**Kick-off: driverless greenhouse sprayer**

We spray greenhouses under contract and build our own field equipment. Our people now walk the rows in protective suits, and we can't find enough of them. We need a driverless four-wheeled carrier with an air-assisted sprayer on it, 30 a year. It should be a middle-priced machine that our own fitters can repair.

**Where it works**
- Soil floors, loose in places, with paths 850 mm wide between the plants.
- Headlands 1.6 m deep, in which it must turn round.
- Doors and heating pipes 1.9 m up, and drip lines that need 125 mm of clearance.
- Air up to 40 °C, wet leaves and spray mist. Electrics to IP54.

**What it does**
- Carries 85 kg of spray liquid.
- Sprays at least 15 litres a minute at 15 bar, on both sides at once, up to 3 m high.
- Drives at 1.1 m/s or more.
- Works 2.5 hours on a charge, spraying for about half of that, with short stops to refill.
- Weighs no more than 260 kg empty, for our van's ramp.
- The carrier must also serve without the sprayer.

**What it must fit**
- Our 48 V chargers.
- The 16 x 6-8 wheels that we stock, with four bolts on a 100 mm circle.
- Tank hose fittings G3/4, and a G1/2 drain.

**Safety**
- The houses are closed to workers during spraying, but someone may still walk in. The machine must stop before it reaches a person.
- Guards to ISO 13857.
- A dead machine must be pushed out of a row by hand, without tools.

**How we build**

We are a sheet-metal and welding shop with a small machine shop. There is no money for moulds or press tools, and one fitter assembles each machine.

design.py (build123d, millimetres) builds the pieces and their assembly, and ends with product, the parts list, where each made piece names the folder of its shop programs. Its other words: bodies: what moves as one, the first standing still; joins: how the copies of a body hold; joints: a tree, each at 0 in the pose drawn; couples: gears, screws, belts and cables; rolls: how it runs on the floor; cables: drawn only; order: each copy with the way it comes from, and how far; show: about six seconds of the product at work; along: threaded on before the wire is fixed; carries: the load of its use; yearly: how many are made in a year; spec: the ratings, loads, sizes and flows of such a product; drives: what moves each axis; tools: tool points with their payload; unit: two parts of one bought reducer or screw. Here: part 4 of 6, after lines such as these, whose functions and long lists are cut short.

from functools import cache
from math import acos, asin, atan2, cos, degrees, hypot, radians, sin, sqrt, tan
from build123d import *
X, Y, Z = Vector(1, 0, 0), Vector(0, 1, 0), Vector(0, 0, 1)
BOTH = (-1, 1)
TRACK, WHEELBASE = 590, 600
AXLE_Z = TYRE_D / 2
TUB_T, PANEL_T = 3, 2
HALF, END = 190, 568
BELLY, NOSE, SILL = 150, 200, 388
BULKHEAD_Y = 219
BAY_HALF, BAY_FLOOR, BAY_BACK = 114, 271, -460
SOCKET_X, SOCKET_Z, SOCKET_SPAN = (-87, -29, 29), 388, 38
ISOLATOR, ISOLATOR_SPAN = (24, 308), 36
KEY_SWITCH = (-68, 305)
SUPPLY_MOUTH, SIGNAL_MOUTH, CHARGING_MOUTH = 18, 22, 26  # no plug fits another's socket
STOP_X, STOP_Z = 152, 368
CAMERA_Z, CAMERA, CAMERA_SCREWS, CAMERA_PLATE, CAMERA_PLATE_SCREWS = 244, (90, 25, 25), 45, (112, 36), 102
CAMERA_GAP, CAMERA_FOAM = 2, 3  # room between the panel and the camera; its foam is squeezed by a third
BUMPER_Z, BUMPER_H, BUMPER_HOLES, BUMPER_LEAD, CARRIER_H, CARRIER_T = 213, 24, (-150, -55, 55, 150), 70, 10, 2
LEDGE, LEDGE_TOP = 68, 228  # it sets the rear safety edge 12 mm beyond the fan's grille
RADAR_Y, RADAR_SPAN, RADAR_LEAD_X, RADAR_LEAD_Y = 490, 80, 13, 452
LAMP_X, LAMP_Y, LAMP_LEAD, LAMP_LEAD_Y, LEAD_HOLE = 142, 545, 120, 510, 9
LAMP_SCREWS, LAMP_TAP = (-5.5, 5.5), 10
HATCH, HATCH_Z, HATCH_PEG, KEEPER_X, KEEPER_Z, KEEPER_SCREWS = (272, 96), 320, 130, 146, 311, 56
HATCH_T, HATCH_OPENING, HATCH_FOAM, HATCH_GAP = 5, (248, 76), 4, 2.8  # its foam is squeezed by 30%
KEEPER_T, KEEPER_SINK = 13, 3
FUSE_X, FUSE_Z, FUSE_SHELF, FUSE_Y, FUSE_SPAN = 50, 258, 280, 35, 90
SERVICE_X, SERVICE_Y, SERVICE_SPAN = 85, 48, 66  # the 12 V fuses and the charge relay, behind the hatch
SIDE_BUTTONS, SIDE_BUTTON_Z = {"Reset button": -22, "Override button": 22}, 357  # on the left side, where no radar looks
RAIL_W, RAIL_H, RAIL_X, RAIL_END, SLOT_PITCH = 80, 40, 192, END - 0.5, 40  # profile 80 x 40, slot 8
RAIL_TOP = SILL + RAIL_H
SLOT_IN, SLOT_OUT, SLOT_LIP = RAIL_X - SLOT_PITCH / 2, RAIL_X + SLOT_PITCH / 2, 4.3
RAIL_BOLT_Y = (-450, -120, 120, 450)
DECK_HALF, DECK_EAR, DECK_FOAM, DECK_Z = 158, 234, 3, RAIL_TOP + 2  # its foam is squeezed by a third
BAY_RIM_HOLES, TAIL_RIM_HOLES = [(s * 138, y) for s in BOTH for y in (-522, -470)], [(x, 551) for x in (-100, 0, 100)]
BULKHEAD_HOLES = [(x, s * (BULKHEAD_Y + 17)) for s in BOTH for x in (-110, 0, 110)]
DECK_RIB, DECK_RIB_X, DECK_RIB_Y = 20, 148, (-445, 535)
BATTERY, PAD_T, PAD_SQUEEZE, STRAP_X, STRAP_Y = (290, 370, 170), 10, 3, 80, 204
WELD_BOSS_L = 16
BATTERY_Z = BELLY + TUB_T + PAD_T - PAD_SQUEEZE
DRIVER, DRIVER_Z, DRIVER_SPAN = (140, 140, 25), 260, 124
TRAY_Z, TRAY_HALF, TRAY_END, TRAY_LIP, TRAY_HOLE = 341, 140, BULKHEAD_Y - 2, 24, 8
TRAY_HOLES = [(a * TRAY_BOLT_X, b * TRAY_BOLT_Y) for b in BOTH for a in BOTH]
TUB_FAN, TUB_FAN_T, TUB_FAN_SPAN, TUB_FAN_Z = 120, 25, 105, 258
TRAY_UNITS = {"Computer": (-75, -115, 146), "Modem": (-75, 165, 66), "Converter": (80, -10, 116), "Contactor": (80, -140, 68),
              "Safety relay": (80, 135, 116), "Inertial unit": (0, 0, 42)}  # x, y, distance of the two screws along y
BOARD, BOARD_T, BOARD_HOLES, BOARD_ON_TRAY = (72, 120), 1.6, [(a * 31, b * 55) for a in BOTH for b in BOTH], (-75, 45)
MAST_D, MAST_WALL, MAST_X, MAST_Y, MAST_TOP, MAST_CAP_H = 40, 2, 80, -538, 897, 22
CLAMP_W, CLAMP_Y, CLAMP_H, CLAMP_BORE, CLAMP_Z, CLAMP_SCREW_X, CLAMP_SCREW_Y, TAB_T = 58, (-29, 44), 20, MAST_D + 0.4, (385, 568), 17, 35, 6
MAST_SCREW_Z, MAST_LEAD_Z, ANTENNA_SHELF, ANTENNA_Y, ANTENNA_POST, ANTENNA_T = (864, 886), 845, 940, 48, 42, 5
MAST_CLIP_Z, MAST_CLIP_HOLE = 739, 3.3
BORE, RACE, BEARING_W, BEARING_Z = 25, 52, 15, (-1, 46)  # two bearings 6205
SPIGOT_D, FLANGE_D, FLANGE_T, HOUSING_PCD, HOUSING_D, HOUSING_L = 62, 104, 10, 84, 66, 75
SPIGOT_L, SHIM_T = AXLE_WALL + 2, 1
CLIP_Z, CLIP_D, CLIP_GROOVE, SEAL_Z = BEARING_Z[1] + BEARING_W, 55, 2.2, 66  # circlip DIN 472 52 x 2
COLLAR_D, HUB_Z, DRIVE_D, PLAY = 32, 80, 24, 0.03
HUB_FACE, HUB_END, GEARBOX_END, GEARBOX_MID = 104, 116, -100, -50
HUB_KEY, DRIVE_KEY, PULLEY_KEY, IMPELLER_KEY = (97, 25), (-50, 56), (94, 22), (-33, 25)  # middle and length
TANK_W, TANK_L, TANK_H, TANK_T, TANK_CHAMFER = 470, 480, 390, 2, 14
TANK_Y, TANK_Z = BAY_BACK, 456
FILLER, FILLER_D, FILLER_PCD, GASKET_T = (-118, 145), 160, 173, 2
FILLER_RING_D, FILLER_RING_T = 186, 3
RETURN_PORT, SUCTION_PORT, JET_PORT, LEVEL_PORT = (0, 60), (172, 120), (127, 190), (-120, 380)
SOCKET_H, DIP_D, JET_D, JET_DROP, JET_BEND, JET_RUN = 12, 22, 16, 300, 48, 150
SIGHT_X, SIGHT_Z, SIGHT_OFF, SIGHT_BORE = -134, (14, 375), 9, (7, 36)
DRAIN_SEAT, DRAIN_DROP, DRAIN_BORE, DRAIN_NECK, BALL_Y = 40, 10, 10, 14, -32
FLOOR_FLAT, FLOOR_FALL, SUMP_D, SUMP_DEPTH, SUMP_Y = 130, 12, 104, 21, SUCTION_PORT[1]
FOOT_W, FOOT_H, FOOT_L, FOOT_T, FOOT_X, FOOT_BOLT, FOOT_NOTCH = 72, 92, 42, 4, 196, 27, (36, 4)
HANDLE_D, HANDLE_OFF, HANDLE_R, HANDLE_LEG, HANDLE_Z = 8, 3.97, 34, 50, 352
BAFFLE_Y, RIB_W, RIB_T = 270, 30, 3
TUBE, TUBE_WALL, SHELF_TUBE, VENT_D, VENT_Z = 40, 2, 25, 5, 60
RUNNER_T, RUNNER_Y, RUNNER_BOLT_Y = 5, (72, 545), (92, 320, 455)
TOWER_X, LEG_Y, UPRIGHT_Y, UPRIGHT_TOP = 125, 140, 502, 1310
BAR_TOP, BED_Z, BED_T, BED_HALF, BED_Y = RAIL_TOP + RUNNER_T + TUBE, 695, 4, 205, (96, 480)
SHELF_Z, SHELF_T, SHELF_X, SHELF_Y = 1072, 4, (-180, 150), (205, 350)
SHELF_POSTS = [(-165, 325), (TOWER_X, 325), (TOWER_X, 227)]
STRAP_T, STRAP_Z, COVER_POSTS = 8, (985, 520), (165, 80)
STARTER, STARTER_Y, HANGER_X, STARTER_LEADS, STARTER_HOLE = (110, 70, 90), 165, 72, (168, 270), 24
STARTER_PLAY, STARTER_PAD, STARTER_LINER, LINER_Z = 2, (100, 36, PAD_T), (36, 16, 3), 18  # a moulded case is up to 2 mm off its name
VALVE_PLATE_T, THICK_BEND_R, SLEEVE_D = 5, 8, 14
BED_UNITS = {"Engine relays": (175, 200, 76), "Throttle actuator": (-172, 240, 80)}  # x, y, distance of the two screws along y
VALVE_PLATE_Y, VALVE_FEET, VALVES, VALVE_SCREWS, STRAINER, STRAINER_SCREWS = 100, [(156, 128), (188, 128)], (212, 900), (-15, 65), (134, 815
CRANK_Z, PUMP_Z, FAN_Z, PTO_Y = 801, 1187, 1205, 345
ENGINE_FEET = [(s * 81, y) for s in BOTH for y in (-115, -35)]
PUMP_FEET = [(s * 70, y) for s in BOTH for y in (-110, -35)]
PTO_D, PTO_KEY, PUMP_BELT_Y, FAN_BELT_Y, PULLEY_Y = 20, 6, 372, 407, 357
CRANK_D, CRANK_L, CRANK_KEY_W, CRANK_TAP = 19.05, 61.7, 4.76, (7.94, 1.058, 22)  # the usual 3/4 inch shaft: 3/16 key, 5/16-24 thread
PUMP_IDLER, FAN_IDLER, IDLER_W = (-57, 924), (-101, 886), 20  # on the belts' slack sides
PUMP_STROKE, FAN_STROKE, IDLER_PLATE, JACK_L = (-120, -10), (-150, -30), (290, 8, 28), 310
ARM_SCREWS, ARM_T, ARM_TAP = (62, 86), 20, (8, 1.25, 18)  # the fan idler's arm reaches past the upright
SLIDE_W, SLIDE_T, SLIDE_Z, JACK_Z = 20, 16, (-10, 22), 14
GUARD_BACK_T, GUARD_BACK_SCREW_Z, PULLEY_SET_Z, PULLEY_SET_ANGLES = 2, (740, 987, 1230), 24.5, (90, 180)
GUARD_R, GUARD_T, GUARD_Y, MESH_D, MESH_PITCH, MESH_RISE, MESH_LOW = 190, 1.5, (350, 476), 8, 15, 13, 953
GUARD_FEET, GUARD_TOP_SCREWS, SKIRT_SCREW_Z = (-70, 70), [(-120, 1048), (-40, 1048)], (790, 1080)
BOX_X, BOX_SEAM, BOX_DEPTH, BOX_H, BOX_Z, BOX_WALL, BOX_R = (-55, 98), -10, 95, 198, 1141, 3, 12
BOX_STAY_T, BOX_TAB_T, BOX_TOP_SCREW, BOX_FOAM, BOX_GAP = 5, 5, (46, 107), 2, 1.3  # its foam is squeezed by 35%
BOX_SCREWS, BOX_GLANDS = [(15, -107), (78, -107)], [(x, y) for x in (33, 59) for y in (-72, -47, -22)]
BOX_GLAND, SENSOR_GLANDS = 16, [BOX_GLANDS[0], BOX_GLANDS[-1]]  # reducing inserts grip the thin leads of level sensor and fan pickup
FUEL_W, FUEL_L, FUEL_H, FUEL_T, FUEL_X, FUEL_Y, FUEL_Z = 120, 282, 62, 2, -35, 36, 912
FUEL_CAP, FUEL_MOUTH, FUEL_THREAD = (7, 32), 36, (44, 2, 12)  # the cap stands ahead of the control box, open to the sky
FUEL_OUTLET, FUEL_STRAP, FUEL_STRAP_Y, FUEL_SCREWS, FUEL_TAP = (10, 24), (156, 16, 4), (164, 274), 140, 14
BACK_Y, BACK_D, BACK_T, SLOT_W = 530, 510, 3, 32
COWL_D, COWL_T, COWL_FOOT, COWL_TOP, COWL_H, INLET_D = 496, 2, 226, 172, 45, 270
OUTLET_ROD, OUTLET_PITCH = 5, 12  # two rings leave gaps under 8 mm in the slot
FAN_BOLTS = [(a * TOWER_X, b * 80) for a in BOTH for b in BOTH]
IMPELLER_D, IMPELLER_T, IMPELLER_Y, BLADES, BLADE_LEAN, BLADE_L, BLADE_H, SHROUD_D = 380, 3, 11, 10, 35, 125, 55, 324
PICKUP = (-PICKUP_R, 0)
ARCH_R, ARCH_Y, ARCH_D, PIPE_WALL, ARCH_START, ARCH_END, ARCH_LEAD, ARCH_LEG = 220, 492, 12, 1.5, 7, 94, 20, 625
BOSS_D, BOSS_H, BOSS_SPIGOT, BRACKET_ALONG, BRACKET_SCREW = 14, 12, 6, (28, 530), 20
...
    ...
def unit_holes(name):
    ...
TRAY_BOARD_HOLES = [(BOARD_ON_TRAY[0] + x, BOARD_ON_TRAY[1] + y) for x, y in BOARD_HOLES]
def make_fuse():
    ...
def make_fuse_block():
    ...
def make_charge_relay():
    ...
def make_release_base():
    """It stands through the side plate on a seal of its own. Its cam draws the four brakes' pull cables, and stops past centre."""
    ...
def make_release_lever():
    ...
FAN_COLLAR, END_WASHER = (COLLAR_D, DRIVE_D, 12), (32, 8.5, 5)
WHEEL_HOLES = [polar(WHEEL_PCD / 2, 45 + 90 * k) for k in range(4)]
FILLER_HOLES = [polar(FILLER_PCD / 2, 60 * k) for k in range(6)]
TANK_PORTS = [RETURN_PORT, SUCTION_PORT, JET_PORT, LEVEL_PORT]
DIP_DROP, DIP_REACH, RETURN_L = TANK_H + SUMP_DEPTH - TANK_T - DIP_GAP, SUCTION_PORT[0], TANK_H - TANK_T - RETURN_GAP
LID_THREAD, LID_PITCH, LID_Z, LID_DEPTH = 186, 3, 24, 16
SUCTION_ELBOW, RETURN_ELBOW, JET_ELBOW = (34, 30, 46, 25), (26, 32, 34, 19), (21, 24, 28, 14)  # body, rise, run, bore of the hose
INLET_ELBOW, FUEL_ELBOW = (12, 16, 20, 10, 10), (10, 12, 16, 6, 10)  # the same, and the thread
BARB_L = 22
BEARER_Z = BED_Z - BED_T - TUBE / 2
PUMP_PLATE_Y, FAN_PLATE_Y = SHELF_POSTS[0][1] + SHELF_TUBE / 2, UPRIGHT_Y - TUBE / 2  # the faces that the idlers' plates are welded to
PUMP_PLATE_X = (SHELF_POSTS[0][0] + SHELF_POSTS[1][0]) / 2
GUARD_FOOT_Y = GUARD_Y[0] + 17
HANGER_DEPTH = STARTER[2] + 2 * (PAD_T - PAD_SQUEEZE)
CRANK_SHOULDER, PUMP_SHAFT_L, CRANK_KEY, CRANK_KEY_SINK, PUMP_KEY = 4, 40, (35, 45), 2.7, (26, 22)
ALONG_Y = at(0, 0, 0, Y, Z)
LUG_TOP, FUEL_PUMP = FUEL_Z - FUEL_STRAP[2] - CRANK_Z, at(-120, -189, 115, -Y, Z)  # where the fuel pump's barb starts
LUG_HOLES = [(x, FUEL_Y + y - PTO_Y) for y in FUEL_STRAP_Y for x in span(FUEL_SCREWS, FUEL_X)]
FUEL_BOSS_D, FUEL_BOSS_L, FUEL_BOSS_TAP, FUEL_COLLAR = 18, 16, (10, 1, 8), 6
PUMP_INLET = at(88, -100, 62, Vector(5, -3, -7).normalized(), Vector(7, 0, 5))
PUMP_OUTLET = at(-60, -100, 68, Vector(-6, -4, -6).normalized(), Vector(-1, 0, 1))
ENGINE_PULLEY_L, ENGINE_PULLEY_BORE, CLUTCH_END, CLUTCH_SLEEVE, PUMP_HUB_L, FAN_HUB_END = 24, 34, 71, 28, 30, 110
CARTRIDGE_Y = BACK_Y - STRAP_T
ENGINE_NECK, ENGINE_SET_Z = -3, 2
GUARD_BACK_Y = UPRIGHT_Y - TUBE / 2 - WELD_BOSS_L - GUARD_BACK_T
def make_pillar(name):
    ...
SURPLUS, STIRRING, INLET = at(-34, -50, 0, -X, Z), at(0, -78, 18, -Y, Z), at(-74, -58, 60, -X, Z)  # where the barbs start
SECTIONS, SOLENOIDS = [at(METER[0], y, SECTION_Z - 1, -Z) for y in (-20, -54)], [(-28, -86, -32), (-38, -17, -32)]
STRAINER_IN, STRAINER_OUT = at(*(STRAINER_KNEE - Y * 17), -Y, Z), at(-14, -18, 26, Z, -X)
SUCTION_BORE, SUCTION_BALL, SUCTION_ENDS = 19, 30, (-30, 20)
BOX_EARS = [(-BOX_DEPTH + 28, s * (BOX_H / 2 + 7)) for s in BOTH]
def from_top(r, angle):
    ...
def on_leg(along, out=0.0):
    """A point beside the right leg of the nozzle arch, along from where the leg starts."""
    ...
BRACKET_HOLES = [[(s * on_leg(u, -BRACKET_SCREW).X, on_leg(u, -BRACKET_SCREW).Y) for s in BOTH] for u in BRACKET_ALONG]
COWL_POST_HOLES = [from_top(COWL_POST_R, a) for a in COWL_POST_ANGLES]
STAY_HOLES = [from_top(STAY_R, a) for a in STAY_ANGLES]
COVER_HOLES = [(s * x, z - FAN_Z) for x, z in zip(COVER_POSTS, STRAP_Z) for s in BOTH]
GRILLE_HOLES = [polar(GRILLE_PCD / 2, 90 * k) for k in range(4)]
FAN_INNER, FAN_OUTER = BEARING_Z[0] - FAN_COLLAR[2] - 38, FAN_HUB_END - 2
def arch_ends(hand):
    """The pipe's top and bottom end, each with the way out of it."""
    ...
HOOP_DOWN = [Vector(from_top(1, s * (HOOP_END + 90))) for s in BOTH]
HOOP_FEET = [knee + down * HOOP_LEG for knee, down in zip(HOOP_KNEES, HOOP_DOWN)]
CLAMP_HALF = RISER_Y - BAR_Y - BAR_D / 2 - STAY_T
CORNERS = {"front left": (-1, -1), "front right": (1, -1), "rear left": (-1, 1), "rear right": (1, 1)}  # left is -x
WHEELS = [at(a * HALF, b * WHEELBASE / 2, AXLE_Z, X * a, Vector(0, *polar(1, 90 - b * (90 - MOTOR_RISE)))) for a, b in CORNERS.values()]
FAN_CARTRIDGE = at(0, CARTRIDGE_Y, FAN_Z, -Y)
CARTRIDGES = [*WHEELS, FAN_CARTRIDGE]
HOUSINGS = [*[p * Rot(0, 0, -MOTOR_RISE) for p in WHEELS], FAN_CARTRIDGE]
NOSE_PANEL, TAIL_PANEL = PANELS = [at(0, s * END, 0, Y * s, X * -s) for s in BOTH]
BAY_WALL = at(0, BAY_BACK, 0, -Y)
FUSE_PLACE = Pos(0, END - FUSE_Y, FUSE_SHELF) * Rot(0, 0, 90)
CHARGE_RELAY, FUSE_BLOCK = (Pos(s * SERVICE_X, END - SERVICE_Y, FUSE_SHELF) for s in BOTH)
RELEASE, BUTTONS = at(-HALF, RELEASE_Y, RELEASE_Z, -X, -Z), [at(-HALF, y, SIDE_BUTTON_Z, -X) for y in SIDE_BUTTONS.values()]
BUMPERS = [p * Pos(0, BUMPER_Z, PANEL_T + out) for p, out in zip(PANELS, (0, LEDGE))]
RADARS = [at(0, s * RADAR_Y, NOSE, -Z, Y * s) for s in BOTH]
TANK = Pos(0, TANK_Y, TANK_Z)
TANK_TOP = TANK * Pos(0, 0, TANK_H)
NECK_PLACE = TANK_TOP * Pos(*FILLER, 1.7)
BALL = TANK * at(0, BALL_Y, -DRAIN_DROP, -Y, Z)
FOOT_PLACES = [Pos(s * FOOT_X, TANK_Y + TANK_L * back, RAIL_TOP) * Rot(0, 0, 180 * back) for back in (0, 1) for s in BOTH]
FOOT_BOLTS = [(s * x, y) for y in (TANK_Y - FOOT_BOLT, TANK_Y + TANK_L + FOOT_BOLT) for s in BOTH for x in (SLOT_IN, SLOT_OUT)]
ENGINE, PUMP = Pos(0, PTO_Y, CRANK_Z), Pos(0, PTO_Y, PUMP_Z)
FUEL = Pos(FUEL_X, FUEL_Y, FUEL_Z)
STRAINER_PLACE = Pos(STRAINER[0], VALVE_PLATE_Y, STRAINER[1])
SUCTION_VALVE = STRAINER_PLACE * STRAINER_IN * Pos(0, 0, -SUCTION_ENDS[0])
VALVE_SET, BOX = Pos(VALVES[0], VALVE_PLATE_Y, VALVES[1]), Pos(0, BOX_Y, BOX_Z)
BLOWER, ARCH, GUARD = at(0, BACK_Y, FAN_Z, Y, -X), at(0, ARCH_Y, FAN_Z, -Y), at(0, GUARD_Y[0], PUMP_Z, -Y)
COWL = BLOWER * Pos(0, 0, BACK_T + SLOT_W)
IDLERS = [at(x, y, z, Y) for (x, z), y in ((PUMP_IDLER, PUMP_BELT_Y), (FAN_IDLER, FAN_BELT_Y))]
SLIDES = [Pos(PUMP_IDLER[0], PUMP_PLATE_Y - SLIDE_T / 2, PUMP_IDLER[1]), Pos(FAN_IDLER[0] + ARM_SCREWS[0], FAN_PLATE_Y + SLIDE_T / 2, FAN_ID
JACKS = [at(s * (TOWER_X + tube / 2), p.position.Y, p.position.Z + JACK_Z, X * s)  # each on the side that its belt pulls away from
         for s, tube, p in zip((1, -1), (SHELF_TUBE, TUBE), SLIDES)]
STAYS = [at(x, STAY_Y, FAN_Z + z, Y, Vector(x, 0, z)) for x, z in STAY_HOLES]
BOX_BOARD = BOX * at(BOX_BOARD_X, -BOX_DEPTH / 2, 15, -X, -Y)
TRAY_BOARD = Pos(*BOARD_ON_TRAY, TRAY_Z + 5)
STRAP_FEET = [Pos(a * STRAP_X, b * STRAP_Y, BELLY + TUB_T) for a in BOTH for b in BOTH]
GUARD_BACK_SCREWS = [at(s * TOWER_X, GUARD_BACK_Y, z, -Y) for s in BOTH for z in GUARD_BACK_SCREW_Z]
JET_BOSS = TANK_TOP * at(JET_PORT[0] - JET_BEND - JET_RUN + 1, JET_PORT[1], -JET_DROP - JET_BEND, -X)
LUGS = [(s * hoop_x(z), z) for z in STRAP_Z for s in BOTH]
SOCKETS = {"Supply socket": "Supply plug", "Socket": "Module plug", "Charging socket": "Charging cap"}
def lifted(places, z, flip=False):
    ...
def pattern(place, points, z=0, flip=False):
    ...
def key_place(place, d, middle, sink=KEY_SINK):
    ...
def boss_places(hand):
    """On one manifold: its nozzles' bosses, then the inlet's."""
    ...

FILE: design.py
BOSSES = [boss_places(s) for s in BOTH]
RISER_BOSSES = [[at(s * (RISER_X + RISER_D / 2), RISER_Y, HOOD_Z, X * s, Z), at(s * RISER_X, RISER_Y, RISER_TOP - 1, Z, X * -s)] for s in BOTH]

PLACES = {
    "Floor": [Location()],
    "Side plate": [Pos(HALF, 0)],
    "Left side plate": [Rot(0, 0, 180) * Pos(HALF, 0)],
    "Doubler": [at(a * (HALF - TUB_T), b * WHEELBASE / 2, AXLE_Z, X * -a, Y * -a) for a, b in CORNERS.values()],
    "Weld boss": [*STRAP_FEET, *lifted(GUARD_BACK_SCREWS, -GUARD_BACK_T, True),
                  *[Pos(x, y, DECK_Z - WELD_BOSS_L) for x, y in BAY_RIM_HOLES + TAIL_RIM_HOLES]],
    "Tray tab": [Pos(x, y, TRAY_Z - TUB_T) * Rot(0, 0, 180 * (y < 0)) for x, y in TRAY_HOLES],
    "Drain plug": [at(*p, -Z) for p in FLOOR_HOLES],
    "Bulkhead": [Rot(0, 0, 90 - 90 * s) * Pos(0, BULKHEAD_Y) for s in BOTH],
    "Rail": [at(s * RAIL_X, 0, RAIL_TOP - RAIL_H / 2, -Y) for s in BOTH],
    "Rail nut": [at(s * SLOT_IN, y, SILL + SLOT_LIP, -Z) for s in BOTH for y in RAIL_BOLT_Y],
    "Rail washer": [at(s * SLOT_IN, y, SILL - TUB_T, -Z) for s in BOTH for y in RAIL_BOLT_Y],
    "Tank nut": [Pos(x, y, RAIL_TOP - SLOT_LIP) for x, y in FOOT_BOLTS],
    "Runner nut": [Pos(s * SLOT_OUT, y, RAIL_TOP - SLOT_LIP) for s in BOTH for y in RUNNER_BOLT_Y],
    "Right rail cap": [p * Pos(RAIL_X, RAIL_TOP - RAIL_H / 2, RAIL_END - END) for p in PANELS],
    "Left rail cap": [p * Pos(-RAIL_X, RAIL_TOP - RAIL_H / 2, RAIL_END - END) for p in PANELS],
    "Front panel": [NOSE_PANEL],
    "Rear panel": [TAIL_PANEL],
    "Ledge": [Pos(0, END + PANEL_T, LEDGE_TOP)],
    "Plug bay": [Pos(0, BAY_BACK)],
    "Bay wall": [BAY_WALL],
    "Bay rim": [Pos(0, 0, RAIL_TOP)],
    "Deck": [Pos(0, 0, DECK_Z)],
    "Deck rib": [at(s * DECK_RIB_X, DECK_RIB_Y[1], DECK_Z, -Y, along) for s, along in zip(BOTH, (-Z, -X))],
    "Bumper carrier": BUMPERS,
    "Safety edge": lifted(BUMPERS, CARRIER_T),
    "Radar": RADARS,
    "Lamp": [Rot(0, 0, 90 + 90 * b) * Pos(a * LAMP_X, -LAMP_Y, NOSE) for b in BOTH for a in BOTH],
    "Camera": [NOSE_PANEL * Pos(0, CAMERA_Z, -CAMERA_GAP)],
    "Camera window": [NOSE_PANEL * Pos(0, CAMERA_Z)],
    "Camera plate": [NOSE_PANEL * Pos(0, CAMERA_Z, PANEL_T)],
    "Stop button": [p * Pos(STOP_X, STOP_Z, PANEL_T) for p in PANELS],
    "Stop contact": [p * Pos(STOP_X, STOP_Z) for p in PANELS],
    "Hatch gasket": [TAIL_PANEL * Pos(0, HATCH_Z, PANEL_T)],
    "Hatch": [TAIL_PANEL * Pos(0, HATCH_Z, PANEL_T + HATCH_GAP)],
    "Hatch keeper": [TAIL_PANEL * Pos(s * KEEPER_X, KEEPER_Z, PANEL_T) * Rot(0, 0, 90 - 90 * s) for s in BOTH],
    "Fuse bracket": [Pos(0, END, FUSE_SHELF)],
    "Main fuse": [FUSE_PLACE],
    "Fuse block": [FUSE_BLOCK],
    "Charge relay": [CHARGE_RELAY],
    "Brake release": [RELEASE],
    **{name: [place] for name, place in zip(SIDE_BUTTONS, BUTTONS)},
    "Side button nut": lifted(BUTTONS, -TUB_T, True),
    **{name: [BAY_WALL * Pos(x, SOCKET_Z)] for name, x in zip(SOCKETS, SOCKET_X)},
    "Isolator": [BAY_WALL * Pos(*ISOLATOR)],
    "Start button": [BAY_WALL * Pos(*KEY_SWITCH)],
    "Start button nut": pattern(BAY_WALL, [KEY_SWITCH], -PANEL_T, True),
    "Battery": [Pos(0, 0, BATTERY_Z)],
    "Battery pad": [Pos(s * STRAP_X, 0, BELLY + TUB_T) for s in BOTH],
    "Battery strap": [Pos(s * STRAP_X, 0, BELLY + TUB_T + WELD_BOSS_L) for s in BOTH],
    "Motor driver": [at(s * (HALF - TUB_T), 0, DRIVER_Z, X * -s, Y * -s) for s in BOTH],
    "Tub fan": [at(0, -BULKHEAD_Y - TUB_T, TUB_FAN_Z, -Y)],
    "Tray": [Pos(0, 0, TRAY_Z)],
    "Tray washer": [Pos(x, y, TRAY_Z) for x, y in TRAY_HOLES],
    **{name: [Pos(x, y, TRAY_Z)] for name, (x, y, _) in TRAY_UNITS.items()},
    "Board standoff": [Pos(x, y, TRAY_Z - TUB_T) for x, y in TRAY_BOARD_HOLES],
    "IO board": [TRAY_BOARD, BOX_BOARD],
    "Mast": [Pos(MAST_X, MAST_Y, BAY_FLOOR)],
    "Lower mast clamp": [Pos(MAST_X, MAST_Y, CLAMP_Z[0])],
    "Upper mast clamp": [Pos(MAST_X, MAST_Y, CLAMP_Z[1])],
    "Beacon base": [Pos(MAST_X, MAST_Y, MAST_TOP)],
    "Antenna bracket": [Pos(MAST_X, MAST_Y, ANTENNA_SHELF)],
    "Antenna post": [Pos(MAST_X, MAST_Y + ANTENNA_Y, ANTENNA_SHELF)],
    "Antenna base": [Pos(MAST_X, MAST_Y + ANTENNA_Y, ANTENNA_SHELF + ANTENNA_POST)],
    "Bearing housing": HOUSINGS,
    "Outer ring": [p * Pos(0, 0, z) for p in CARTRIDGES for z in BEARING_Z],
    "Outer spacer": lifted(CARTRIDGES, BEARING_Z[0] + BEARING_W),
    "Circlip": lifted(CARTRIDGES, CLIP_Z),
    "Shaft seal": lifted(CARTRIDGES, SEAL_Z),
    "Inner seal": lifted([FAN_CARTRIDGE], -SPIGOT_L),
    "Axle": WHEELS,
    "Shim": lifted(WHEELS, BEARING_Z[0], True),
    "Hub key": [*[key_place(p, BORE, HUB_KEY[0]) for p in WHEELS], key_place(FAN_CARTRIDGE, DRIVE_D, IMPELLER_KEY[0])],
    "Gearbox key": [key_place(p, DRIVE_D, DRIVE_KEY[0]) for p in WHEELS],
    "End washer": [*lifted(WHEELS, GEARBOX_END, True), *lifted([FAN_CARTRIDGE], FAN_INNER - 2, True), *lifted([FAN_CARTRIDGE], FAN_HUB_END),
                   ENGINE * ALONG_Y * Pos(0, 0, CLUTCH_END)],
    "Hub washer": lifted(WHEELS, HUB_END),
    "Hub nut": lifted(WHEELS, HUB_END + WASHERS[16][2]),
    "Rim": lifted(WHEELS, TRACK / 2 - HALF),
    "Tyre": [at(a * TRACK / 2, b * WHEELBASE / 2, AXLE_Z, X) for a, b in CORNERS.values()],
    "Tank shell": [TANK],
    "Tank back": [TANK * Pos(0, TANK_L) * Rot(0, 0, 180)],
    "Baffle": [TANK * at(0, BAFFLE_Y, 0, -Y)],
    "Tank rib": [Pos(0, TANK_Y, CLAMP_Z[1] - TAB_T / 2)],
    "Tank foot": FOOT_PLACES,
    "Foot washer": [Pos(x, y, RAIL_TOP + FOOT_T) for x, y in FOOT_BOLTS],
    "Tank handle": [TANK * Pos(s * (TANK_W / 2 + HANDLE_OFF), -HANDLE_OFF, HANDLE_Z) * Pos(-s * HANDLE_R / sqrt(2),
            HANDLE_R / sqrt(2)) * Rot(0, 0, 45 * s) for s in BOTH],
    "Tank socket": pattern(TANK_TOP, TANK_PORTS),
    "Sump": pattern(TANK, [(0, SUMP_Y)], -SUMP_DEPTH),
    "Vortex plate": pattern(TANK, [(0, SUMP_Y)], TANK_T),
    "Dip tube": pattern(TANK_TOP, [SUCTION_PORT]),
    "Return tube": pattern(TANK_TOP, [RETURN_PORT], -RETURN_L),
    "Jet tube": pattern(TANK_TOP, [JET_PORT]),
    "Jet": lifted([JET_BOSS], BOSS_H),
    "Sight nipple": [TANK * at(SIGHT_X, -SIGHT_OFF, z, Z * -s, Y) for z, s in zip(SIGHT_Z, BOTH)],
    "Sight tube": [TANK * Pos(SIGHT_X, -SIGHT_OFF, SIGHT_Z[0] + 12)],
    "Sight clip": [TANK * Pos(SIGHT_X, -SIGHT_OFF, z - 22 * s) * Rot(0, 0, -25) for z, s in zip(SIGHT_Z, BOTH)],
    "Drain spud": [TANK * at(0, 0, -DRAIN_DROP, -Y, Z)],
    "Drain valve": [BALL],
    "Drain hose": [TANK * Pos(0, BALL_Y - 24, -DRAIN_DROP)],
    "Drain clip": lifted([BALL], 34),
    "Filler gasket": pattern(TANK_TOP, [FILLER]),
    "Filler neck": [NECK_PLACE],
    "Filler ring": pattern(TANK_TOP, [FILLER], -TANK_T - FILLER_RING_T),
    "Filler basket": lifted([NECK_PLACE], 4),
    "Filler lid": lifted([NECK_PLACE], LID_Z),
    "Return elbow": [TANK_TOP * Pos(*RETURN_PORT, SOCKET_H) * Rot(0, 0, 72)],
    "Suction elbow": [TANK_TOP * Pos(*SUCTION_PORT, SOCKET_H) * Rot(0, 0, 50)],
    "Jet elbow": [TANK_TOP * Pos(*JET_PORT, SOCKET_H) * Rot(0, 0, 80)],
    "Level sensor": pattern(TANK_TOP, [LEVEL_PORT], SOCKET_H),
    "Runner": [at(-SLOT_OUT, 0, RAIL_TOP + RUNNER_T, -Z, -X), Pos(SLOT_OUT, 0, RAIL_TOP)],
    "Cross bar": [at(-RAIL_X - RAIL_W / 2, y, BAR_TOP - TUBE / 2, X, -Z) for y in (LEG_Y, UPRIGHT_Y)],
    "Leg": [Pos(s * TOWER_X, LEG_Y, BAR_TOP) * Rot(0, 0, 90) for s in BOTH],
    "Upright": [Pos(s * TOWER_X, UPRIGHT_Y, BAR_TOP) for s in BOTH],
    "Bearer": [at(s * TOWER_X, LEG_Y - TUBE / 2, BEARER_Z, Y, -Z) for s in BOTH],
    "Engine bed": [Pos(0, 0, BED_Z)],
    "Crush sleeve": [at(x, UPRIGHT_Y - TUBE / 2, FAN_Z + z, Y) for x, z in FAN_BOLTS],
    "Shelf post": [Pos(x, y, BED_Z) for x, y in SHELF_POSTS],
    "Idler plate": [Pos(PUMP_PLATE_X, PUMP_PLATE_Y, PUMP_IDLER[1])],
    "Fan idler plate": [Pos(0, FAN_PLATE_Y - IDLER_PLATE[1], FAN_IDLER[1])],
    **{name: [Pos(x, y, BED_Z)] for name, (x, y, _) in BED_UNITS.items()},
    "Pump shelf": [Pos(0, 0, SHELF_Z)],
    "Upper strap": [at(0, CARTRIDGE_Y, STRAP_Z[0], Y)],
    "Lower strap": [at(0, CARTRIDGE_Y, STRAP_Z[1], Y)],
    "Guard back": [at(0, GUARD_BACK_Y + GUARD_BACK_T / 2, PUMP_Z, Y * -s, X * s) for s in BOTH],
    "Valve plate": [Pos(0, VALVE_PLATE_Y, BED_Z)],
    "Battery hanger": [Pos(0, STARTER_Y, BED_Z - BED_T)],
    "Starter battery": [Pos(0, STARTER_Y, BED_Z - BED_T - PAD_T + PAD_SQUEEZE)],
    "Starter pad": [Pos(0, STARTER_Y, BED_Z - BED_T - drop) for drop in (PAD_T, HANGER_DEPTH)],
    "Starter liner": [Pos(0, STARTER_Y, BED_Z - BED_T - HANGER_DEPTH + LINER_Z) * at(*way * s * (size / 2 + STARTER_PLAY), way * -s)
                      for way, size in zip((X, Y), STARTER) for s in BOTH],
    "Engine block": [ENGINE],
    "Fuel tank": [FUEL],
    "Fuel strap": pattern(FUEL, [(0, y) for y in FUEL_STRAP_Y]),
    "Fuel neck": pattern(FUEL, [FUEL_CAP], FUEL_H),
    "Fuel cap": pattern(FUEL, [FUEL_CAP], FUEL_H + FUEL_COLLAR),
    "Fuel boss": pattern(FUEL, [FUEL_OUTLET], 0, True),
    "Fuel elbow": [FUEL * at(*FUEL_OUTLET, -FUEL_BOSS_L, -Z, -X)],
    "Crankshaft": [ENGINE * ALONG_Y],
    "Crank key": [key_place(ENGINE * ALONG_Y, CRANK_D, CRANK_KEY[0], CRANK_KEY_SINK)],
    "Engine pulley": [at(0, PULLEY_Y, CRANK_Z, Y, Z)],
    "Pump": [PUMP],
    **{f"{side} damper": [PUMP * at(0, -72, 0, Vector(s * sin(radians(120)), 0, cos(radians(120))), Y)]
       for side, s in zip(("Pressure", "Suction"), BOTH)},
    "Pump shaft": [PUMP * ALONG_Y],
    "Pump key": [key_place(PUMP * ALONG_Y, PTO_D, PUMP_KEY[0], 3.5)],
    "Pump pulley": [at(0, PULLEY_Y, PUMP_Z, Y, Z)],
    "Pump belt": [at(0, PUMP_BELT_Y, CRANK_Z, -Y)],
    "Fan belt": [at(0, FAN_BELT_Y, CRANK_Z, -Y)],
    "Flat idler wheel": IDLERS[:1],
    "Idler wheel": IDLERS[1:],
    "Pump idler stud": lifted(IDLERS[:1], -IDLER_W / 2, True),
    "Fan idler arm": [Pos(FAN_IDLER[0], FAN_BELT_Y + IDLER_W / 2, FAN_IDLER[1])],
    "Arm washer": [at(FAN_IDLER[0] + ARM_SCREWS[1], FAN_PLATE_Y, FAN_IDLER[1], Y)],
    "Pump idler slide": SLIDES[:1],
    "Fan idler slide": SLIDES[1:],
    "Jack nut": [p * Pos(0, 0, k * JACK_NUT_H) for p in JACKS for k in range(2)],  # two, locked on each other, make a jack screw's head
    "Guard sheet": [GUARD],
    "Valve block": [VALVE_SET],
    **{f"{side} solenoid": [VALVE_SET * Pos(*p)] for side, p in zip(("Right", "Left"), SOLENOIDS)},
    "Pressure sensor": [VALVE_SET * at(0, -72, 52, -Y)],
    "Strainer": [STRAINER_PLACE],
    "Suction valve": [SUCTION_VALVE],
    "Control box": [BOX],
    "Box gasket": [BOX * at(BOX_SEAM, 0, 0, -X, Y)],
    "Box stay": [BOX * at(up=-Y)],
    "Gland": pattern(BOX, [p for p in BOX_GLANDS if p not in SENSOR_GLANDS], -BOX_H / 2, True),
    "Sensor gland": pattern(BOX, SENSOR_GLANDS, -BOX_H / 2, True),
    "Gland nut": pattern(BOX, BOX_GLANDS, BOX_WALL - BOX_H / 2),
    "Bearing plate": lifted([BLOWER], -STRAP_T),
    "Back plate": [BLOWER],
    "Speed pickup": pattern(BLOWER, [PICKUP], -STRAP_T),
    "Fan shaft": [FAN_CARTRIDGE],
    "Pulley key": [key_place(FAN_CARTRIDGE, BORE, PULLEY_KEY[0])],
    "Fan collar": lifted([FAN_CARTRIDGE], BEARING_Z[0], True),
    "Impeller hub": [BLOWER * Rot(0, 0, 180)],
    "Impeller disc": lifted([BLOWER], IMPELLER_Y),
    "Impeller ring": lifted([BLOWER], IMPELLER_Y + IMPELLER_T + BLADE_H),
    # The engine turns anticlockwise seen from the rear; the blades lean back from that, so that the fan can't overload it
    "Blade": [BLOWER * Rot(0, 0, 360 * k / BLADES + 8) * Pos(IMPELLER_D / 2 - 3, 0, IMPELLER_Y + IMPELLER_T) * Rot(0,
            0, 180 - BLADE_LEAN) * Rot(90, 0, 0) for k in range(BLADES)],
    "Fan washer": [at(x, UPRIGHT_Y - TUBE / 2, FAN_Z + z, -Y) for x, z in FAN_BOLTS],
    "Fan nut": [at(x, UPRIGHT_Y - TUBE / 2 - WASHERS[8][2], FAN_Z + z, -Y) for x, z in FAN_BOLTS],
    "Cowl": [COWL],
    "Cowl post": pattern(BLOWER, COWL_POST_HOLES, BACK_T),
    "Outlet ring": [BLOWER * Pos(0, 0, BACK_T + z) for z in span(OUTLET_PITCH, SLOT_W / 2)],
    "Grille": lifted([COWL], COWL_H + COWL_T),
    "Grille washer": pattern(COWL, GRILLE_HOLES, COWL_H + COWL_T + 3),
    "Cover post": pattern(BLOWER, COVER_HOLES, BACK_T),
    "Stay pillar": pattern(BLOWER, STAY_HOLES, 0, True),
    "Left manifold": [ARCH],
    "Nozzle boss": [p * Rot(0, 0, 90) for side in BOSSES for p in side[:-1]],
    "Riser boss": [side[0] for side in RISER_BOSSES],
    "Boss": [*[side[-1] for side in BOSSES + RISER_BOSSES], JET_BOSS],
    "Pipe plug": [ARCH * at(*arch_ends(s)[0][0], arch_ends(s)[0][1], Z) for s in BOTH],
    "Pipe bracket": [ARCH * at(s * on_leg(u).X, on_leg(u).Y, 0, -Z, Vector(from_top(1, s * ARCH_END))) for s in BOTH for u in BRACKET_ALONG],
    "Nozzle": lifted([*BOSSES[0][:-1], *BOSSES[1][:-1], RISER_BOSSES[0][1], RISER_BOSSES[1][1]], BOSS_H),
    "Riser stub": [at(s * RISER_X, ARCH_Y + ARCH_D / 2, RISER_TEE, Y, Vector(RISER_TEE - FAN_Z, 0, -s * RISER_X)) for s in BOTH],
    "Riser foot": [at(s * RISER_X, RISER_Y, RISER_TEE, Z, -Y) for s in BOTH],
    "Inlet elbow": lifted([side[-1] for side in BOSSES], BOSS_H),
    "Riser": [Pos(s * RISER_X, RISER_Y, RISER_FOOT) * Rot(0, 0, 90 - 90 * s) for s in BOTH],
    "Hooded nozzle": lifted([side[0] for side in RISER_BOSSES], BOSS_H),
    "Hoop": [at(0, HOOP_Y, FAN_Z, -Y)],
    "Hoop plug": [at(0, HOOP_Y, FAN_Z, -Y) * at(*foot, down, Z) for foot, down in zip(HOOP_FEET, HOOP_DOWN)],
    "Crossbar plug": [at(s * BAR_HALF, BAR_Y, BAR_Z, X * s) for s in BOTH],
    "Square plug": [*[at(s * (RAIL_X + RAIL_W / 2), y, BAR_TOP - TUBE / 2, X * s) for y in (LEG_Y, UPRIGHT_Y) for s in BOTH],
                    *[Pos(s * TOWER_X, UPRIGHT_Y, UPRIGHT_TOP) for s in BOTH],
                    *[at(s * TOWER_X, LEG_Y - TUBE / 2, BEARER_Z, -Y) for s in BOTH]],
    "Lead gland": [Pos(x, y, NOSE + TUB_T) for x, y in LEAD_HOLES],
    "Lead gland nut": [at(x, y, NOSE, -Z) for x, y in LEAD_HOLES],
    "Panel grommet": [*[p * Pos(BUMPER_LEAD, BUMPER_Z) for p in PANELS], BUMPERS[1] * Pos(BUMPER_LEAD, 0, -PANEL_T)],
    "Mast grommet": [at(MAST_X + MAST_D / 2 - TUB_T, MAST_Y, MAST_LEAD_Z, X)],
    "Mast gland": [Pos(MAST_X, MAST_Y, BAY_FLOOR)],
    "Mast gland nut": [at(MAST_X, MAST_Y, BAY_FLOOR - PANEL_T, -Z)],
    "Bed grommet": [Pos(*STARTER_LEADS, BED_Z - BED_T)],
    "Top stay": STAYS[:1],
    "Side stay": STAYS[1:],
    "Hoop lug": [at(x, CARTRIDGE_Y, z, -Y) for x, z in LUGS],
    "Bar post": [Pos(0, BAR_Y, BAR_POST_FOOT)],
    "Post nut": [at(0, BAR_Y + BAR_D / 2, FAN_Z + POST_BOLT_R, Y)],
    "Crossbar": [at(-BAR_HALF, BAR_Y, BAR_Z, X)],
    "Bar plate": [at(s * RISER_X, BAR_Y + BAR_D / 2, BAR_Z, Y, X * s) for s in BOTH],
    "Riser clamp": [at(s * RISER_X, RISER_Y, BAR_Z, Y * side) for side in BOTH for s in BOTH],
    "Riser nut": [at(s * RISER_X + a * RISER_SCREWS / 2, RISER_Y + CLAMP_HALF, BAR_Z, Y) for s in BOTH for a in BOTH],
}


def elbow_barb(name, elbow, k=0):
    return PLACES[name][k] * at(elbow[2], 0, elbow[1], X, Z)

HOSES = {  # bore, outside, the barbs at its ends, and the way between them
    "Feed hose": (25, 31, elbow_barb("Suction elbow", SUCTION_ELBOW), SUCTION_VALVE * Pos(0, 0, SUCTION_ENDS[1]),
                  [(238, -225, 886), (205, -158, 877), (146, -116, 872)]),
    "Suction hose": (25, 31, STRAINER_PLACE * STRAINER_OUT, PUMP * PUMP_INLET * Pos(0, 0, 20),
                     [(134, 80, 950), (144, 115, 1030), (143, 180, 1120)]),
    "Pressure hose": (19, 27, PUMP * PUMP_OUTLET * Pos(0, 0, 20), VALVE_SET * INLET,
                      [(-121, 152, 1167), (-109, 13, 1151), (-97, -53, 1087), (-56, -57, 1019)]),
    "Return hose": (19, 27, VALVE_SET * SURPLUS, elbow_barb("Return elbow", RETURN_ELBOW), [(98, 32, 900), (60, -19, 900), (57, -119, 899)]),
    "Jet hose": (14, 20, VALVE_SET * STIRRING, elbow_barb("Jet elbow", JET_ELBOW), [(175, -115, 902)]),
    "Left section hose": (10, 16, VALVE_SET * SECTIONS[0], elbow_barb("Inlet elbow", INLET_ELBOW, 0),
                          [(218, 78, 720), (170, 80, 612), (60, 112, 560), (-60, 205, 538), (-160, 360, 538)]),
    "Right section hose": (10, 16, VALVE_SET * SECTIONS[1], elbow_barb("Inlet elbow", INLET_ELBOW, 1),
                           [(224, 48, 720), (252, 62, 612), (297, 150, 550), (258, 300, 524)]),
    "Fuel hose": (6, 10, elbow_barb("Fuel elbow", FUEL_ELBOW), ENGINE * FUEL_PUMP, [(-98, 71, 891), (-120, 105, 909)]),
}
CLIPPED = {}  # the hoses that the clips of each size sit on
for name, (_, outside, *ends, _) in HOSES.items():
    PLACES[name] = [Location()]
    PLACES.setdefault(f"Hose clip {outside}", []).extend(lifted(ends, BARB_L / 2 + 1))
    CLIPPED.setdefault(f"Hose clip {outside}", []).extend([f"{name}-1"] * 2)


@cache
def make_hose(name):
    bore, outside, first, last, between = HOSES[name]
    start, end = ([(barb * Pos(0, 0, z)).position for z in (1, BARB_L + 1)] for barb in (first, last))
    return hose_through([*start, *between, *end[::-1]], bore, outside)


# Pieces that share the origin of another
for first, others in {"Camera window": ["Camera bracket", "Camera pad"], "Isolator": ["Isolator knob"],
                      **{socket: [plug] for socket, plug in SOCKETS.items()}, "Brake release": ["Release lever"],
                      "Bay rim": ["Tail rim"], "Deck": ["Deck gasket"], "Crankshaft": ["Clutch", "Clutch drum"],
                      "Lower mast clamp": ["Bay tab"], "Upper mast clamp": ["Tank tab"],
                      "Beacon base": ["Beacon lens", "Mast cap"], "Antenna base": ["Antenna dome"],
                      "Outer ring": ["Inner ring"], "Outer spacer": ["Inner spacer"],
                      "Axle": ["Hub", "Gearbox", "Gearbox output", "Wheel motor", "Motor rotor", "Motor brake", "Motor encoder"],
                      "Tank shell": ["Tank front", "Tank floor"], "Sump": ["Sump floor"], "Fuel tank": ["Fuel pan"],
                      "Drain valve": ["Drain ball", "Drain lever"], "Suction valve": ["Suction ball", "Suction handle"],
                      "Engine block": ["Engine shroud", "Recoil starter", "Muffler", "Air cleaner"], "Flat idler wheel": ["Flat idler core"],
                      "Pump": ["Oil glass"], "Idler wheel": ["Idler core"], "Guard sheet": ["Guard skirt"],
                      "Valve block": ["Regulator motor", "Regulator cap", "Valve inlet", "Flow meter", "Section block"],
                      "Control box": ["Control lid"], "Fan shaft": ["Fan pulley"], "Back plate": ["Duct back"],
                      "Cowl": ["Rear cover"], "Left manifold": ["Right manifold"]}.items():
    PLACES.update(dict.fromkeys(others, PLACES[first]))

PLACES["Lock washer"] = lifted(PLACES["End washer"], END_WASHER[2])

# Screws without a lock nut or a lock washer are set with medium thread locker
SCREWS = {
    "Rail screw": ("ISO4762 M8x16", lifted(PLACES["Rail washer"], WASHERS[8][2])),
    "Housing screw": ("ISO4762 M8x30", [q for p in HOUSINGS[:-1] for q in pattern(p, HOUSING_HOLES, FLANGE_T)]),
    "End screw": ("ISO4017 M8x25", lifted(PLACES["Lock washer"][:-1], LOCK_WASHER[2])),
    "Crank screw": (f"UNF {CRANK_TAP[0]}x31.75", lifted(PLACES["Lock washer"][-1:], LOCK_WASHER[2])),
    "Pulley set screw": ("ISO4026 M6x12",
                         [PLACES["Pump pulley"][0] * at(*polar((PTO_D - PLAY) / 2 + 12, a), PULLEY_SET_Z, Vector(polar(1, a)))
                          for a in PULLEY_SET_ANGLES]),
    "Drum set screw": ("ISO4026 M5x6",
                       [PLACES["Engine pulley"][0] * at(*polar((ENGINE_PULLEY_BORE - PLAY) / 2 + 6, a), ENGINE_SET_Z, Vector(polar(1, a)))
                        for a in PULLEY_SET_ANGLES]),
    "Wheel bolt": ("ISO4017 M10x16", [q for p in WHEELS for q in pattern(p, WHEEL_HOLES, HUB_FACE + 4)]),
    "Driver screw": ("ISO7380 M5x10", [at(s * HALF, y, z, X * s) for s in BOTH for y, z in DRIVER_HOLES]),
    "Strap screw": ("ISO4762 M6x12", lifted(STRAP_FEET, WELD_BOSS_L + TUB_T)),
    "Tray screw": ("ISO4762 M6x12", lifted(PLACES["Tray washer"], WASHERS[6][2])),
    "Tub fan screw": ("ISO4762 M4x35", pattern(PLACES["Tub fan"][0], TUB_FAN_HOLES, TUB_FAN_T)),
    "Radar screw": ("ISO4762 M4x8", [q for p in RADARS for q in pattern(p, [(0, s * RADAR_SPAN / 2) for s in BOTH], 3)]),
    "Unit screw": ("ISO4762 M4x8", [Pos(x, y, TRAY_Z + 3) for name in TRAY_UNITS for x, y in unit_holes(name)]),
    "Board screw": ("ISO4762 M3x6", pattern(TRAY_BOARD, BOARD_HOLES, BOARD_T)),
    "Lamp screw": ("ISO4762 M5x10", [q for p in PLACES["Lamp"] for q in pattern(p, [(0, y) for y in LAMP_SCREWS], TUB_T)]),
    "Bumper screw": ("ISO7380 M5x8", [q for p in BUMPERS for q in pattern(p, [(x, 0) for x in BUMPER_HOLES], CARRIER_T)]),
    "Camera screw": ("ISO4762 M3x6", pattern(PLACES["Camera"][0], [(s * CAMERA_SCREWS / 2, 0) for s in BOTH], -CAMERA[2] - PANEL_T, True)),
    "Window screw": ("ISO7380 M3x6", pattern(PLACES["Camera plate"][0], [(s * CAMERA_PLATE_SCREWS / 2, 0) for s in BOTH], PANEL_T)),
    "Socket screw": ("ISO7380 M3x8", pattern(BAY_WALL, [(x + s * SOCKET_SPAN / 2, SOCKET_Z) for x in SOCKET_X for s in BOTH], 3)),
    "Isolator screw": ("ISO7380 M3x10", pattern(PLACES["Isolator"][0], [(s * ISOLATOR_SPAN / 2, s * ISOLATOR_SPAN / 2) for s in BOTH], 5)),
    "Keeper screw": ("ISO7380 M4x16",
                     [q for p in PLACES["Hatch keeper"] for q in pattern(p, [(0, s * KEEPER_SCREWS / 2) for s in BOTH], KEEPER_T - KEEPER_SINK)]),
    "Fuse bracket screw": ("ISO7380 M5x8", pattern(TAIL_PANEL, [(s * FUSE_X, FUSE_Z) for s in BOTH], PANEL_T)),
    "Fuse screw": ("ISO4762 M4x8", [q for p, apart in ((FUSE_PLACE, FUSE_SPAN), (FUSE_BLOCK, SERVICE_SPAN), (CHARGE_RELAY, SERVICE_SPAN))
                                    for q in pattern(p, [(0, s * apart / 2) for s in BOTH], 3)]),
    "Release screw": ("ISO4762 M4x8", pattern(RELEASE, [(0, y) for y in span(SERVICE_SPAN)], 3)),
    "Deck screw": ("ISO7380 M6x10", pattern(PLACES["Deck"][0], BULKHEAD_HOLES, PANEL_T)),
    "Deck end screw": ("ISO7380 M6x10", pattern(PLACES["Deck"][0], BAY_RIM_HOLES + TAIL_RIM_HOLES, PANEL_T)),
    "Clamp screw": ("ISO7380 M5x25", [Pos(MAST_X + s * CLAMP_SCREW_X, MAST_Y + CLAMP_SCREW_Y, z + CLAMP_H) for z in CLAMP_Z for s in BOTH]),
    "Mast set screw": ("ISO4026 M6x8", [at(MAST_X, MAST_Y - MAST_D / 2 - 8, z + CLAMP_H / 2, -Y) for z in CLAMP_Z]),
    "Mast screw": ("ISO7380 M4x45", [at(MAST_X, MAST_Y - MAST_D / 2, z, -Y) for z in MAST_SCREW_Z]),
    "Mast clip screw": ("TAPPING 4.2x9.5", [at(MAST_X, MAST_Y - MAST_D / 2, MAST_CLIP_Z, -Y)]),  # the leads are tied to it inside
    "Antenna screw": ("ISO4762 M6x12", lifted(PLACES["Antenna post"], -ANTENNA_T, True)),
    "Filler screw": ("ISO7380 M4x12", pattern(NECK_PLACE, FILLER_HOLES, 4)),
    "Foot screw": ("ISO7380 M8x16", lifted(PLACES["Foot washer"], WASHERS[8][2])),
    "Runner screw": ("ISO4017 M8x16", lifted(PLACES["Runner nut"], SLOT_LIP + RUNNER_T)),
    "Engine screw": ("ISO4017 M8x16", [at(x, PTO_Y + y, BED_Z - BED_T, -Z) for x, y in ENGINE_FEET]),
    "Fuel tank screw": ("ISO4762 M6x16", [Pos(x, PTO_Y + y, FUEL_Z) for x, y in LUG_HOLES]),
    "Pump screw": ("ISO4017 M8x16", [at(x, PTO_Y + y, SHELF_Z - SHELF_T, -Z) for x, y in PUMP_FEET]),
    "Hanger screw": ("ISO4762 M6x10", [at(s * HANGER_X, STARTER_Y, BED_Z - BED_T - PANEL_T, -Z) for s in BOTH]),
    "Bed unit screw": ("ISO4762 M4x10", [Pos(x, y, BED_Z + 3) for name in BED_UNITS for x, y in unit_holes(name)]),
    "Guard foot screw": ("ISO4017 M6x10", [Pos(x, GUARD_FOOT_Y, BED_Z + GUARD_T) for x in GUARD_FEET]),
    "Guard back screw": ("ISO4017 M6x12", GUARD_BACK_SCREWS),
    "Guard top screw": ("ISO7380 M6x10", [at(x, GUARD_Y[0] + GUARD_T, z, Y) for x, z in GUARD_TOP_SCREWS]),
    "Skirt screw": ("ISO7380 M4x6", [at(s * GUARD_R, GUARD_Y[0] + 13, z, X * s) for s in BOTH for z in SKIRT_SCREW_Z]),
    "Pump idler bolt": ("ISO4017 M8x60", lifted(IDLERS[:1], IDLER_W / 2)),
    "Idler screw": ("ISO7380 M8x35", lifted(IDLERS[1:], -IDLER_W / 2, True)),
    "Tension screw": ("ISO4017 M8x40", [SLIDES[1] * at(0, SLIDE_T / 2, 0, Y)]),
    "Arm screw": ("ISO4017 M8x25", lifted(PLACES["Arm washer"], WASHERS[8][2])),
    "Jack screw": (f"ROD M6x{JACK_L}", lifted(JACKS, 2 * JACK_NUT_H + 2)),
    "Valve foot screw": ("ISO4017 M6x16", [Pos(x, y, BED_Z + VALVE_PLATE_T) for x, y in VALVE_FEET]),
    "Valve screw": ("ISO7380 M6x12",
                    [*[VALVE_SET * at(0, VALVE_PLATE_T, z, Y) for z in VALVE_SCREWS],
                     *[STRAINER_PLACE * at(s * STRAINER_SCREWS / 2, VALVE_PLATE_T, 0, Y) for s in BOTH]]),
    "Box screw": ("ISO7380 M5x16", [BOX * at(x, -BOX_TAB_T, z, -Y) for x, z in BOX_SCREWS]),
    "Box top screw": ("ISO7380 M5x10", [BOX * at(BOX_TOP_SCREW[0], -BOX_TAB_T, BOX_TOP_SCREW[1], -Y)]),
    "Box board screw": ("TAPPING 2.9x9.5", pattern(BOX_BOARD, BOARD_HOLES, BOARD_T)),
    "Box lid screw": ("TAPPING 4.2x13", [BOX * at(BOX_SEAM - 4, y, z, -X) for y, z in BOX_EARS]),
    "Fan housing screw": ("ISO4762 M8x20", pattern(FAN_CARTRIDGE, HOUSING_HOLES, FLANGE_T)),
    "Fan bolt": ("ISO7380 M8x65", pattern(BLOWER, FAN_BOLTS, BACK_T)),
    "Pillar screw": ("ISO7380 M6x12", pattern(BLOWER, STAY_HOLES, BACK_T)),
    "Cowl screw": ("ISO7380 M6x12", pattern(BLOWER, COWL_POST_HOLES, 0, True)),
    "Grille screw": ("ISO7380 M5x10", lifted(PLACES["Grille washer"], WASHERS[5][2])),
    "Cover screw": ("ISO4017 M6x20", pattern(BLOWER, COVER_HOLES, -STRAP_T, True)),
    "Bracket screw": ("ISO7380 M5x8", pattern(BLOWER, BRACKET_HOLES[0] + BRACKET_HOLES[1], -PANEL_T, True)),
    "Stay screw": ("ISO7380 M6x16", lifted(STAYS, 0, True)),
    "Lug screw": ("ISO7380 M6x20", [at(x, BACK_Y, z, Y) for x, z in LUGS]),
    "Post bolt": ("ISO7380 M6x30", [at(0, STAY_Y, FAN_Z + POST_BOLT_R, -Y)]),
    "Riser screw": ("ISO7380 M5x40", [at(s * RISER_X + a * RISER_SCREWS / 2, BAR_Y + BAR_D / 2, BAR_Z, -Y) for s in BOTH for a in BOTH]),
}
PLACES.update({name: places for name, (_, places) in SCREWS.items()})

CLINCHED = {  # screws that end in clinch nuts: the thread, what lies between head and nut, and the sheets that hold the nuts, in turn
    "Bumper screw": (5, CARRIER_T + PANEL_T, ["Front panel-1", "Ledge-1"]),
    "Radar screw": (4, 3 + TUB_T, ["Floor-1"]),
    "Tub fan screw": (4, TUB_FAN_T + TUB_T, ["Bulkhead-1"]),
    "Deck screw": (6, PANEL_T + TUB_T, ["Bulkhead-1", "Bulkhead-2"]),
    "Unit screw": (4, 3 + TUB_T, ["Tray-1"]),
    "Window screw": (3, 2 * PANEL_T, ["Front panel-1"]),
    "Socket screw": (3, 3 + PANEL_T, ["Bay wall-1"]),
    "Isolator screw": (3, 5 + PANEL_T, ["Bay wall-1"]),
    "Keeper screw": (4, KEEPER_T - KEEPER_SINK + PANEL_T, ["Rear panel-1"]),
    "Fuse bracket screw": (5, PANEL_T + TUB_T, ["Fuse bracket-1"]),
    "Fuse screw": (4, 3 + TUB_T, ["Fuse bracket-1"]),
    "Release screw": (4, 3 + TUB_T, ["Left side plate-1"]),
    "Hanger screw": (6, PANEL_T + BED_T, ["Engine bed-1"]),
    "Bed unit screw": (4, 3 + BED_T, ["Engine bed-1"]),
    "Guard foot screw": (6, GUARD_T + BED_T, ["Engine bed-1"]),
    "Valve foot screw": (6, VALVE_PLATE_T + BED_T, ["Engine bed-1"]),
    "Guard top screw": (6, GUARD_T + SHELF_T, ["Pump shelf-1"]),
    "Box screw": (5, BOX_TAB_T + BOX_STAY_T + SHELF_T, ["Pump shelf-1"]),
    "Skirt screw": (4, 2 * GUARD_T, ["Guard sheet-1"]),
    "Bracket screw": (5, PANEL_T + BACK_T, ["Back plate-1", "Duct back-1"]),
    "Grille screw": (5, WASHERS[5][2] + 3 + COWL_T, ["Cowl-1"]),
}
NUTS_IN = {}  # the clinch nuts of each sheet
for screw, (d, grip, sheets) in CLINCHED.items():
    nuts = PLACES.setdefault(f"Clinch nut M{d}", [])
    for k, place in enumerate(lifted(PLACES[screw], -grip, True)):
        nuts.append(place)
        NUTS_IN.setdefault(sheets[k * len(sheets) // len(PLACES[screw])], []).append(f"Clinch nut M{d}-{len(nuts)}")


def copies(name, piece=None):
    """A piece at each of its places; a screw is known by its name."""
    return [place * (piece or make_screw(SCREWS[name][0])) for place in PLACES[name]]


if __name__ == "__main__":
    assembly = Compound(children=[
        *copies("Floor", make_floor()),  # Floor
        *copies("Side plate", make_side_plate()),  # Side plate
        *copies("Left side plate", make_side_plate(left=True)),  # Left side plate
        *copies("Doubler", make_doubler()),  # Doubler
        *copies("Weld boss", make_pillar("Weld boss")),  # Weld boss
        *copies("Bulkhead", make_bulkhead()),  # Bulkhead
        *copies("Tray tab", make_tray_tab()),  # Tray tab
        *copies("Drain plug", make_drain_plug()),  # Drain plug
        *copies("Rail", make_rail()),  # Rail
        *copies("Rail nut", make_slot_nut()),  # Rail nut
        *copies("Rail washer", make_washer(8)),  # Rail washer
        *copies("Tank nut", make_slot_nut()),  # Tank nut
        *copies("Runner nut", make_slot_nut()),  # Runner nut
        *copies("Right rail cap", make_rail_cap(1)),  # Right rail cap
        *copies("Left rail cap", make_rail_cap(-1)),  # Left rail cap
        *copies("Front panel", make_front_panel()),  # Front panel
        *copies("Rear panel", make_rear_panel()),  # Rear panel
        *copies("Ledge", make_ledge()),  # Ledge
        *copies("Plug bay", make_bay()),  # Plug bay
        *copies("Bay wall", make_bay_wall()),  # Bay wall
        *copies("Bay rim", make_bay_rim()),  # Bay rim
        *copies("Tail rim", make_tail_rim()),  # Tail rim
        *copies("Deck", make_deck()),  # Deck
        *copies("Deck rib", make_deck_rib()),  # Deck rib
        *copies("Deck gasket", make_deck_gasket()),  # Deck gasket
        *copies("Bumper carrier", make_bumper_carrier()),  # Bumper carrier
        *copies("Safety edge", make_safety_edge()),  # Safety edge
        *copies("Radar", make_radar()),  # Radar
        *copies("Lamp", make_lamp()),  # Lamp
        *copies("Camera", make_camera()),  # Camera
        *copies("Camera plate", make_camera_plate()),  # Camera plate
        *copies("Stop button", make_stop_button()),  # Stop button
        *copies("Stop contact", make_stop_contact()),  # Stop contact
        *copies("Hatch gasket", make_hatch_gasket()),  # Hatch gasket
        *copies("Hatch", make_hatch()),  # Hatch
        *copies("Hatch keeper", make_hatch_keeper()),  # Hatch keeper
        *copies("Fuse bracket", make_fuse_bracket()),  # Fuse bracket
        *copies("Main fuse", make_fuse()),  # Main fuse
        *copies("Fuse block", make_fuse_block()),  # Fuse block
        *copies("Charge relay", make_charge_relay()),  # Charge relay
        *copies("Brake release", make_release_base()),  # Brake release
        *copies("Release lever", make_release_lever()),  # Release lever
        *copies("Supply socket", make_socket(SUPPLY_MOUTH)),  # Supply socket
        *copies("Supply plug", make_plug(SUPPLY_MOUTH, 66)),  # Supply plug
        *copies("Socket", make_socket(SIGNAL_MOUTH)),  # Socket
        *copies("Module plug", make_plug(SIGNAL_MOUTH, 66)),  # Module plug
        *copies("Charging socket", make_socket(CHARGING_MOUTH)),  # Charging socket
        *copies("Charging cap", make_plug(CHARGING_MOUTH, 50)),  # Charging cap
        *copies("Isolator", make_isolator()),  # Isolator
        *copies("Start button", make_start_button()),  # Start button
        *copies("Start button nut", make_panel_nut()),  # Start button nut
        *copies("Reset button", make_start_button()),  # Reset button
        *copies("Override button", make_start_button()),  # Override button
        *copies("Side button nut", make_panel_nut()),  # Side button nut
        *copies("Battery", make_battery()),  # Battery
        *copies("Battery pad", make_battery_pad()),  # Battery pad
        *copies("Battery strap", make_battery_strap()),  # Battery strap
        *copies("Motor driver", make_driver()),  # Motor driver
